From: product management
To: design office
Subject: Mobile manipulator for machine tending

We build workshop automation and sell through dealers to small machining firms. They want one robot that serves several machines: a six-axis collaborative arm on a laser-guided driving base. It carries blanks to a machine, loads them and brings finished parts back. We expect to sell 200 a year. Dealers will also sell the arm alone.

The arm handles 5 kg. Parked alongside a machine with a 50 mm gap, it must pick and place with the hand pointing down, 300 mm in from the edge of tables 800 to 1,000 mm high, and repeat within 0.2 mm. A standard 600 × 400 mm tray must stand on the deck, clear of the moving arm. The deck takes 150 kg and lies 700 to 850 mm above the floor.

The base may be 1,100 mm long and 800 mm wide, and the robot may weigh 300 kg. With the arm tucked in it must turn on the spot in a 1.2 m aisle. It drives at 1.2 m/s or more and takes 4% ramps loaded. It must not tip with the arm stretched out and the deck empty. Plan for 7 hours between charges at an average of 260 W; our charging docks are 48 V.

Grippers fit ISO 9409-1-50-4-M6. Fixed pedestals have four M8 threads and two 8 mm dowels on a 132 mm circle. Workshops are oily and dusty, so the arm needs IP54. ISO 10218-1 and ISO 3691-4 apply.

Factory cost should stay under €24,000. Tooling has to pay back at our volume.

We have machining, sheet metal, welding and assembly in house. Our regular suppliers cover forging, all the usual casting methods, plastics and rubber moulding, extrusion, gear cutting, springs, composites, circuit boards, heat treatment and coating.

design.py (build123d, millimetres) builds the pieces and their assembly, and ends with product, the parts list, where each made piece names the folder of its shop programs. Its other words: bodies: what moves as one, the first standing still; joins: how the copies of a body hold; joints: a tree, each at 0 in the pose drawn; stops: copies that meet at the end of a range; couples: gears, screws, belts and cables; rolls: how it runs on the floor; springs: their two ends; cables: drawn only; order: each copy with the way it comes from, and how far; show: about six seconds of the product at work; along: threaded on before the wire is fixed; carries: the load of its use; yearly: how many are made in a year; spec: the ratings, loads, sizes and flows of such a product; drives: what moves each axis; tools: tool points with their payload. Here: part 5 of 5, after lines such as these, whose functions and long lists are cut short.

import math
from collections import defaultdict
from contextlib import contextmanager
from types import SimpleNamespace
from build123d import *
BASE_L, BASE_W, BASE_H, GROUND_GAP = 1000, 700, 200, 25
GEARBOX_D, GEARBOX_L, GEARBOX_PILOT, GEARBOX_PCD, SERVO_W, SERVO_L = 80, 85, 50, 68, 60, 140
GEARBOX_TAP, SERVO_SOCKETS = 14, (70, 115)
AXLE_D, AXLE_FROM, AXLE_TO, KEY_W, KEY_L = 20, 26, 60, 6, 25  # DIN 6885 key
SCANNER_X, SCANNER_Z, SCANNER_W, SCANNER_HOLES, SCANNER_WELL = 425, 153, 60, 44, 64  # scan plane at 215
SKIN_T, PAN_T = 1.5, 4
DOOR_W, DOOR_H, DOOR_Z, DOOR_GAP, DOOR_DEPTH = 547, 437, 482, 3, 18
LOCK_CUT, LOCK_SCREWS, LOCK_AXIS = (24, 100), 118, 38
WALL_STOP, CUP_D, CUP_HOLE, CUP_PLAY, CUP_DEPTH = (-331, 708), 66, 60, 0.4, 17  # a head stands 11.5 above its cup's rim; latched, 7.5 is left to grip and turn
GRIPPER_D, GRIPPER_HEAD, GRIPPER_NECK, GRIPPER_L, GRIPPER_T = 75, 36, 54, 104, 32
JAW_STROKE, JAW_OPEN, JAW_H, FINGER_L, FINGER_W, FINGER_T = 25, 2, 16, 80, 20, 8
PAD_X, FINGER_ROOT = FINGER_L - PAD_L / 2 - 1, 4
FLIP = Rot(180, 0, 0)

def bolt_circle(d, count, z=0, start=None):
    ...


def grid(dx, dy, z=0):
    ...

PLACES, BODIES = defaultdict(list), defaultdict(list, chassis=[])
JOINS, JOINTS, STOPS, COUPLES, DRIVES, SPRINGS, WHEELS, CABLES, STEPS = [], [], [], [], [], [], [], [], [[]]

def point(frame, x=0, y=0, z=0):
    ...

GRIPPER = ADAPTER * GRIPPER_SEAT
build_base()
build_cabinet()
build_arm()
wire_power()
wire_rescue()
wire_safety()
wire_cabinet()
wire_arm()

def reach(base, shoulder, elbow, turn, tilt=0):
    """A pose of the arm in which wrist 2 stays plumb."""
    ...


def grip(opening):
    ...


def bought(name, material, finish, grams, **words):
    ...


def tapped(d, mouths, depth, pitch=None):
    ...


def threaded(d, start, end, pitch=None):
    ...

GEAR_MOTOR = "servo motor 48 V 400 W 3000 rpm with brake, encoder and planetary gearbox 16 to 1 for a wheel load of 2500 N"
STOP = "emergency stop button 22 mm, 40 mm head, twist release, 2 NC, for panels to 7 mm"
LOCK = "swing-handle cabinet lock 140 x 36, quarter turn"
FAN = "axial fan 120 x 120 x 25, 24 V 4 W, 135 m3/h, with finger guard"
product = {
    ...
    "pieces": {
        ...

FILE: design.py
        "Gear motor": bought(GEAR_MOTOR, "steel and aluminium", "black paint", 3900, threads=tapped(6, bolt_circle(GEARBOX_PCD, 4), GEARBOX_TAP)),
        "Gear motor shaft": bought(GEAR_MOTOR, "alloy steel", "steel", 290, threads=tapped(6, [Pos(0, 0, AXLE_TO)], 16)),
        "Drive wheel": bought("drive wheel 160 x 50, keyed bore 20, 500 kg", "polyurethane on cast iron", "dark grey plastic", 3100),
        "Key": bought("parallel key DIN6885 A 6 x 6 x 25, steel C45", "steel C45", "steel", 7),
        "Hub washer": bought("shaft end washer 6.4 x 30 x 3", "steel", "zinc steel", 16),
        "Pivot bush": bought("flanged sintered bronze bush 12 x 16 x 16, flange 22 x 2, oil-filled", "bronze", "bronze", 12),
        "Pivot screw": bought("shoulder screw 12 x 100, M10, ISO 7379, 12.9", "alloy steel 12.9", "blackened steel", 114, threads=threaded(10, 0, -16)),
        "Hinge screw": bought("shoulder screw 5 x 6, M4, 12.9", "alloy steel 12.9", "blackened steel", 3.4, threads=threaded(4, 0, -8)),
        "Hinge washer": bought("nylon spacer washer 5.2 x 10 x 2.9", "PA6", "white plastic", 0.2),
        "Pad washer": bought("wide washer 8.4 x 24 x 2, brass", "brass", "brass", 6.7),
        "Droop stop": bought("push-on spacer ring 18 x 7 for a 12 rod, nylon", "PA6", "white plastic", 1.1),
        "Finger pad": bought("self-adhesive grip pad 50 x 18 x 1", "rubber NBR", "grey rubber", 1.1),
        "Earth lug": bought("bare ring terminal 2.5 mm2, M4", "copper, tinned", "tin", 1.2),
        "Charge lug": bought("bare ring terminal 10 mm2, M8", "copper, tinned", "tin", 3.4),
        "Rope eye": bought("swaged eye for 2 mm wire rope, M4", "stainless steel", "steel", 1.2),
        "Stop contacts": bought(STOP, "PA6", "grey plastic", 28),
        "Stud": {"bought": "STUD M4x12"},
        "Deck stud": {"bought": "STUD M4x15"},
        "Set screw M3x6": {"bought": "ISO4026 M3x6"},
        "Lock nut M4": {"bought": "ISO10511 M4"},
        "Lock nut M10": {"bought": "ISO7040 M10"},
        "Thin nut M8": {"bought": "ISO4035 M8"},
        "Sealing washer": {"bought": "NYLON M3"},
        "Washer M6": {"bought": "ISO7089 M6"},
        "Washer M8": {"bought": "ISO7089 M8"},
        "Clinch nut M6": {"bought": "CLINCH M6"},
        "Battery": bought("plug-in lithium iron phosphate battery 48 V 40 Ah, 60 A, 120 A for 10 s, with protection, thermistor, CAN, remote switch input, wake on charge and a 1 A reserve output", "steel", "dark blue paint", 21000),
        "Battery socket": bought("floating blind-mate socket 60 V, two 125 A and six signal contacts", "PA6-GF30", "black plastic", 90),
        "Wheel drive": bought("servo drive 48 V, 15 A, 35 A peak, CAN, inrush limiter, brake output with an input for outside release, two-channel safe torque off", "aluminium", "black paint", 450),
        "Navigation controller": bought("navigation controller 24 V 20 W with wireless network, CAN and speaker", "aluminium", "aluminium", 900),
        "Safety controller": bought("safety controller 24 V 5 W, PL e, 20 safe inputs, 8 safe outputs", "PA6", "yellow plastic", 280),
        "Converter": bought("DC converter 48 V to 24 V, 120 W", "aluminium", "aluminium", 260),
        "Contactor": bought("DC contactor 48 V 80 A, 24 V coil, with mirror contact", "PA6-GF30", "black plastic", 250),
        "Fuse holder": bought("fuse holder with 100 A 58 V fuse", "PA6-GF30", "black plastic", 60),
        "Distribution block": bought("two-pole distribution block 150 A with 58 V fuses of 80, 30, 30, 30 and 5 A", "PA6-GF30", "grey plastic", 210),
        "Inverter": bought("sine inverter 48 V to 230 V, 700 W, with 4 A, 30 mA residual-current breaker", "aluminium", "aluminium", 2800),
        "Safety relay": bought("two-channel safety relay 24 V with reset", "PA6", "yellow plastic", 300),
        "Network switch": bought("five-port network switch 24 V", "PA6", "dark grey plastic", 200),
        "Breaker": bought("two-pole DC circuit breaker 60 V 25 A", "PA6", "white plastic", 240),
        "Terminal block": bought("distribution terminal block 57 A", "PA6", "grey plastic", 110),
        "Mounting rail": bought("top-hat rail EN 60715, 35 x 7.5 x 220", "zinc steel", "zinc steel", 80),

        "Control box": bought("arm control box 230 V, with computer, safety board, 48 V 600 W supply and braking chopper", "steel", "light grey paint", 15000),
        "Scanner": bought("safety laser scanner 24 V 4 W, 270 degrees", "aluminium", "black plastic", 250, threads=tapped(4, [at * FLIP for at in grid(SCANNER_HOLES, 0)], 9)),
        "Front bumper": bought("contact bumper mat 145 x 5, two channels", "rubber NBR", "#141414 plastic", 600),
        "Rear bumper": bought("contact strip 35 x 5, two channels", "rubber NBR", "#141414 plastic", 145),
        "Stop body": bought(STOP, "PA6", "#d9c02a plastic", 14, threads=threaded(22, 0, -16, 1.5)),
        "Stop head": bought(STOP, "PA6", "#b02a32 plastic", 14),
        "Panel nut": bought("fixing ring M22 x 1.5", "PA6", "grey plastic", 4, threads=tapped(22, [Pos(0, 0, 5)], 5, 1.5)),
        "Stop cup": bought("recessed guard cup for a 22 mm stop button", "PA6", "#d9c02a plastic", 18, threads=threaded(CUP_HOLE, 0, -10, 1.5)),
        "Cup nut": bought("fixing ring M60 x 1.5", "PA6", "grey plastic", 4, threads=tapped(CUP_HOLE, [Pos(0, 0, 5)], 5, 1.5)),
        "Stop label": bought("yellow legend disc 60 mm", "PVC", "#d9c02a plastic", 3),
        "Push button": bought("flush push button 22 mm, lit, 24 V 2 A", "stainless steel", "steel", 25, threads=threaded(22, 0, -16, 1.5)),
        "Charge socket": bought("keyed two-pole charging socket 22 mm, 60 V 30 A, finger-safe", "PA6, silvered brass contacts", "black plastic", 22, threads=threaded(22, 0, -16, 1.5)),
        "Release switch": bought("flush key switch 22 mm, two positions, 2 NO + 1 NC, 60 V 2 A", "stainless steel", "steel", 35, threads=threaded(22, 0, -16, 1.5)),
        "Charge pad": bought("charging contact pad 36 mm, 60 A, M8 stud", "brass", "brass", 50, threads=threaded(8, 0, -18)),
        "Cover grommet": bought("rubber grommet for a 32 hole in 10 plate", "rubber EPDM", "black rubber", 5),
        "Pan grommet": bought("rubber grommet for a 32 hole in 4 plate", "rubber EPDM", "black rubber", 3),
        "Lock body": bought(LOCK, "zinc", "chrome", 170, threads=tapped(4, [at * FLIP for at in grid(0, LOCK_SCREWS)], 5.5)),
        "Lock handle": bought(LOCK, "zinc", "chrome", 90, threads=tapped(5, [Pos(0, 0, -DOOR_DEPTH - SKIN_T - 2.8) * FLIP], 10)),
        "Lock cam": bought("cam tongue 32 mm for a 7 mm square", "zinc steel", "zinc steel", 16),
        "Fan": bought(FAN, "pbt, glass-filled", "black plastic", 100),
        "Fan rotor": bought(FAN, "pbt, glass-filled", "black plastic", 70),
        "Button screw M3x6": {"bought": "ISO7380 M3x6", "finish": "zinc steel"},
        "Button screw M3x8": {"bought": "ISO7380 M3x8", "finish": "zinc steel"},
        "Button screw M4x6": {"bought": "ISO7380 M4x6", "finish": "zinc steel"},
        "Button screw M4x8": {"bought": "ISO7380 M4x8", "finish": "zinc steel"},
        "Button screw M4x12": {"bought": "ISO7380 M4x12", "finish": "zinc steel"},
        "Button screw M5x8": {"bought": "ISO7380 M5x8", "finish": "zinc steel"},
        "Button screw M5x12": {"bought": "ISO7380 M5x12", "finish": "zinc steel"},
        "Cap screw M2x6": {"bought": "ISO4762 M2x6"},
        "Cap screw M2x16": {"bought": "ISO4762 M2x16"},
        "Cap screw M3x10": {"bought": "ISO4762 M3x10"},
        "Cap screw M3x20": {"bought": "ISO4762 M3x20"},
        "Cap screw M3x25": {"bought": "ISO4762 M3x25"},
        "Cap screw M4x10": {"bought": "ISO4762 M4x10"},
        "Cap screw M4x12": {"bought": "ISO4762 M4x12"},
        "Cap screw M4x16": {"bought": "ISO4762 M4x16"},
        "Cap screw M4x30": {"bought": "ISO4762 M4x30"},
        "Cap screw M5x8": {"bought": "ISO4762 M5x8"},
        "Cap screw M5x12": {"bought": "ISO4762 M5x12"},
        "Cap screw M5x16": {"bought": "ISO4762 M5x16"},
        "Cap screw M6x16": {"bought": "ISO4762 M6x16"},
        "Cap screw M6x35": {"bought": "ISO4762 M6x35"},
        "Cap screw M8x16": {"bought": "ISO4762 M8x16"},
        "Cap screw M8x25": {"bought": "ISO4762 M8x25"},
        "Cap screw M8x80": {"bought": "ISO4762 M8x80"},
        "Hex screw M8x110": {"bought": "ISO4017 M8x110"},
        "Nut M8": {"bought": "ISO4032 M8"},
        "Sunk screw M3x10": {"bought": "ISO10642 M3x10", "finish": "zinc steel"},
        "Sunk screw M4x10": {"bought": "ISO10642 M4x10", "finish": "zinc steel"},
        "Sunk screw M4x12": {"bought": "ISO10642 M4x12", "finish": "zinc steel"},
        "Sunk screw M4x16": {"bought": "ISO10642 M4x16", "finish": "zinc steel"},
        "Sunk screw M5x12": {"bought": "ISO10642 M5x12", "finish": "zinc steel"},
        "Sunk screw M8x25": {"bought": "ISO10642 M8x25", "finish": "zinc steel"},
    },
    "bodies": dict(BODIES),
    "joins": JOINS,
    "joints": JOINTS,
    "stops": STOPS,
    "couples": COUPLES,
    "drives": DRIVES,
    "springs": SPRINGS,
    "rolls": {"along": [1, 0, 0], "wheels": WHEELS},
    # The arm's full 5 kg stands between the pads. At full reach or held level it asks more than the gears' mean and less than their peak:
    # the arm passes through such poses and does not dwell in them. For steady work the hand's 1.3 kg counts in the 5, and an offset load is derated, to 1.5 kg in the hand at full reach or held level.
    "tools": [{"on": "Gripper-1", "at": point(GRIPPER, z=-GRIPPER_L - FINGER_ROOT - PAD_X), "payload_kg": 5}],
    "carries": [{"on": ["Deck-1"], "newtons": 1850}],  # what the cabinet and the arm leave of the base's 300 kg
    # 48 V, 100 A   battery > its socket > fuse > fused distribution block, in 16 mm2; all loads at their peak draw 89 A
    #               the power button switches the battery, which reports its charge and heat to the navigation controller by CAN
    # 48 V, 80 A    block > two contactors in series > two wheel drives (35 A peak each); orange lead to each motor and its brake, green to its encoder
    # 48 V, 30 A    the dock's sprung contacts > charge pads > charge contactor > block; the navigation controller closes it only in the dock
    # 48 V, 30 A    a cable charger > charge socket > its own fuse in the block > battery, which wakes on that voltage after it has cut out
    # 48 V, 1 A     the battery's reserve output, live for its last 3% after the main one is off > release switch > both drives' release inputs > wheel brakes, so that it can be pushed
    #               the switch's third contact > safety controller, which keeps the drives' torque off meanwhile
    # 24 V, 5 A     block > converter > navigation controller, safety controller (which feeds both scanners) and the cabinet's terminal block > safety relay, network switch, fan
    #               the navigation controller reads the scanners' data and leads the drives by CAN; no stop depends on it
    # 48 V, 25 A    block > breaker > inverter; 230 V, 3 A with earth > control box; the inverter, the deck and both doors are earthed to studs in the pan
    # 48 V, 12.5 A  control box, which limits the current > arm cable with RS-485 > coupler in the foot > the six drive boards in a chain > tool board (24 V, 0.6 A; it ends the bus in 120 ohms) > tool socket
    #               what the joints feed back goes to the control box's braking chopper (4.7 ohms, 100 W), which holds the rail at 54 V, also with the supply cut
    #               every plug bears 13 A or more; each harness is four loose FEP cores in a braid, 0.75 mm2 for the supply, which wind round each other as the joint turns
    #               the jacketed arm cable lies still; the base joint's harness has a slack turn in the foot, where it unplugs
    #               each drive board runs its motor (18 A or 5.5 A peak) and its brake (12 V), and carries both encoders' read heads
    # 24 V, 0.6 A   control box > cable in the conduit, with RS-485 > gripper
    # Stops         all in two channels: both scanners, both bumpers, the base's button and the safety relay's contacts > safety controller
    #               > safe torque off of both drives, both wheel contactors (mirror contacts read back) and the control box's protective stop
    #               the cabinet's three buttons and, passed on by the safety controller, the base's > safety relay > the control box's emergency stop
    #               the reset button > safety controller > the relay's reset input, in the same cable
    "cables": CABLES,  # the conduit and the doors' two check ropes are listed with them
    "order": STEPS[0],
    "show": [
        {"move": {"roll": 500}, "seconds": 1.3},
        {"move": {**reach(-58, 28, -20, 40), **grip(JAW_STROKE - JAW_OPEN)}, "seconds": 1.3},
        {"move": reach(-58, 36, -14, 40), "seconds": 0.6},
        {"move": grip(8), "seconds": 0.4},
        {"move": reach(-30, 0, -5, 0, 35), "seconds": 1},
        {"move": reach(-5, 14, 10, -35), "seconds": 1},
        {"move": grip(JAW_STROKE - JAW_OPEN), "seconds": 0.4},
        {"move": {**reach(0, 0, 0, 0), **grip(0)}, "seconds": 0.7},
    ],
    "spec": {"size": [BASE_L, BASE_W, None], "grams": 250000, "volts": 48, "watts": 260, "run_hours": 7, "mates": [["Tool flange-1", "PCD 50"], ["Foot-1", "PCD 132"]]},
}
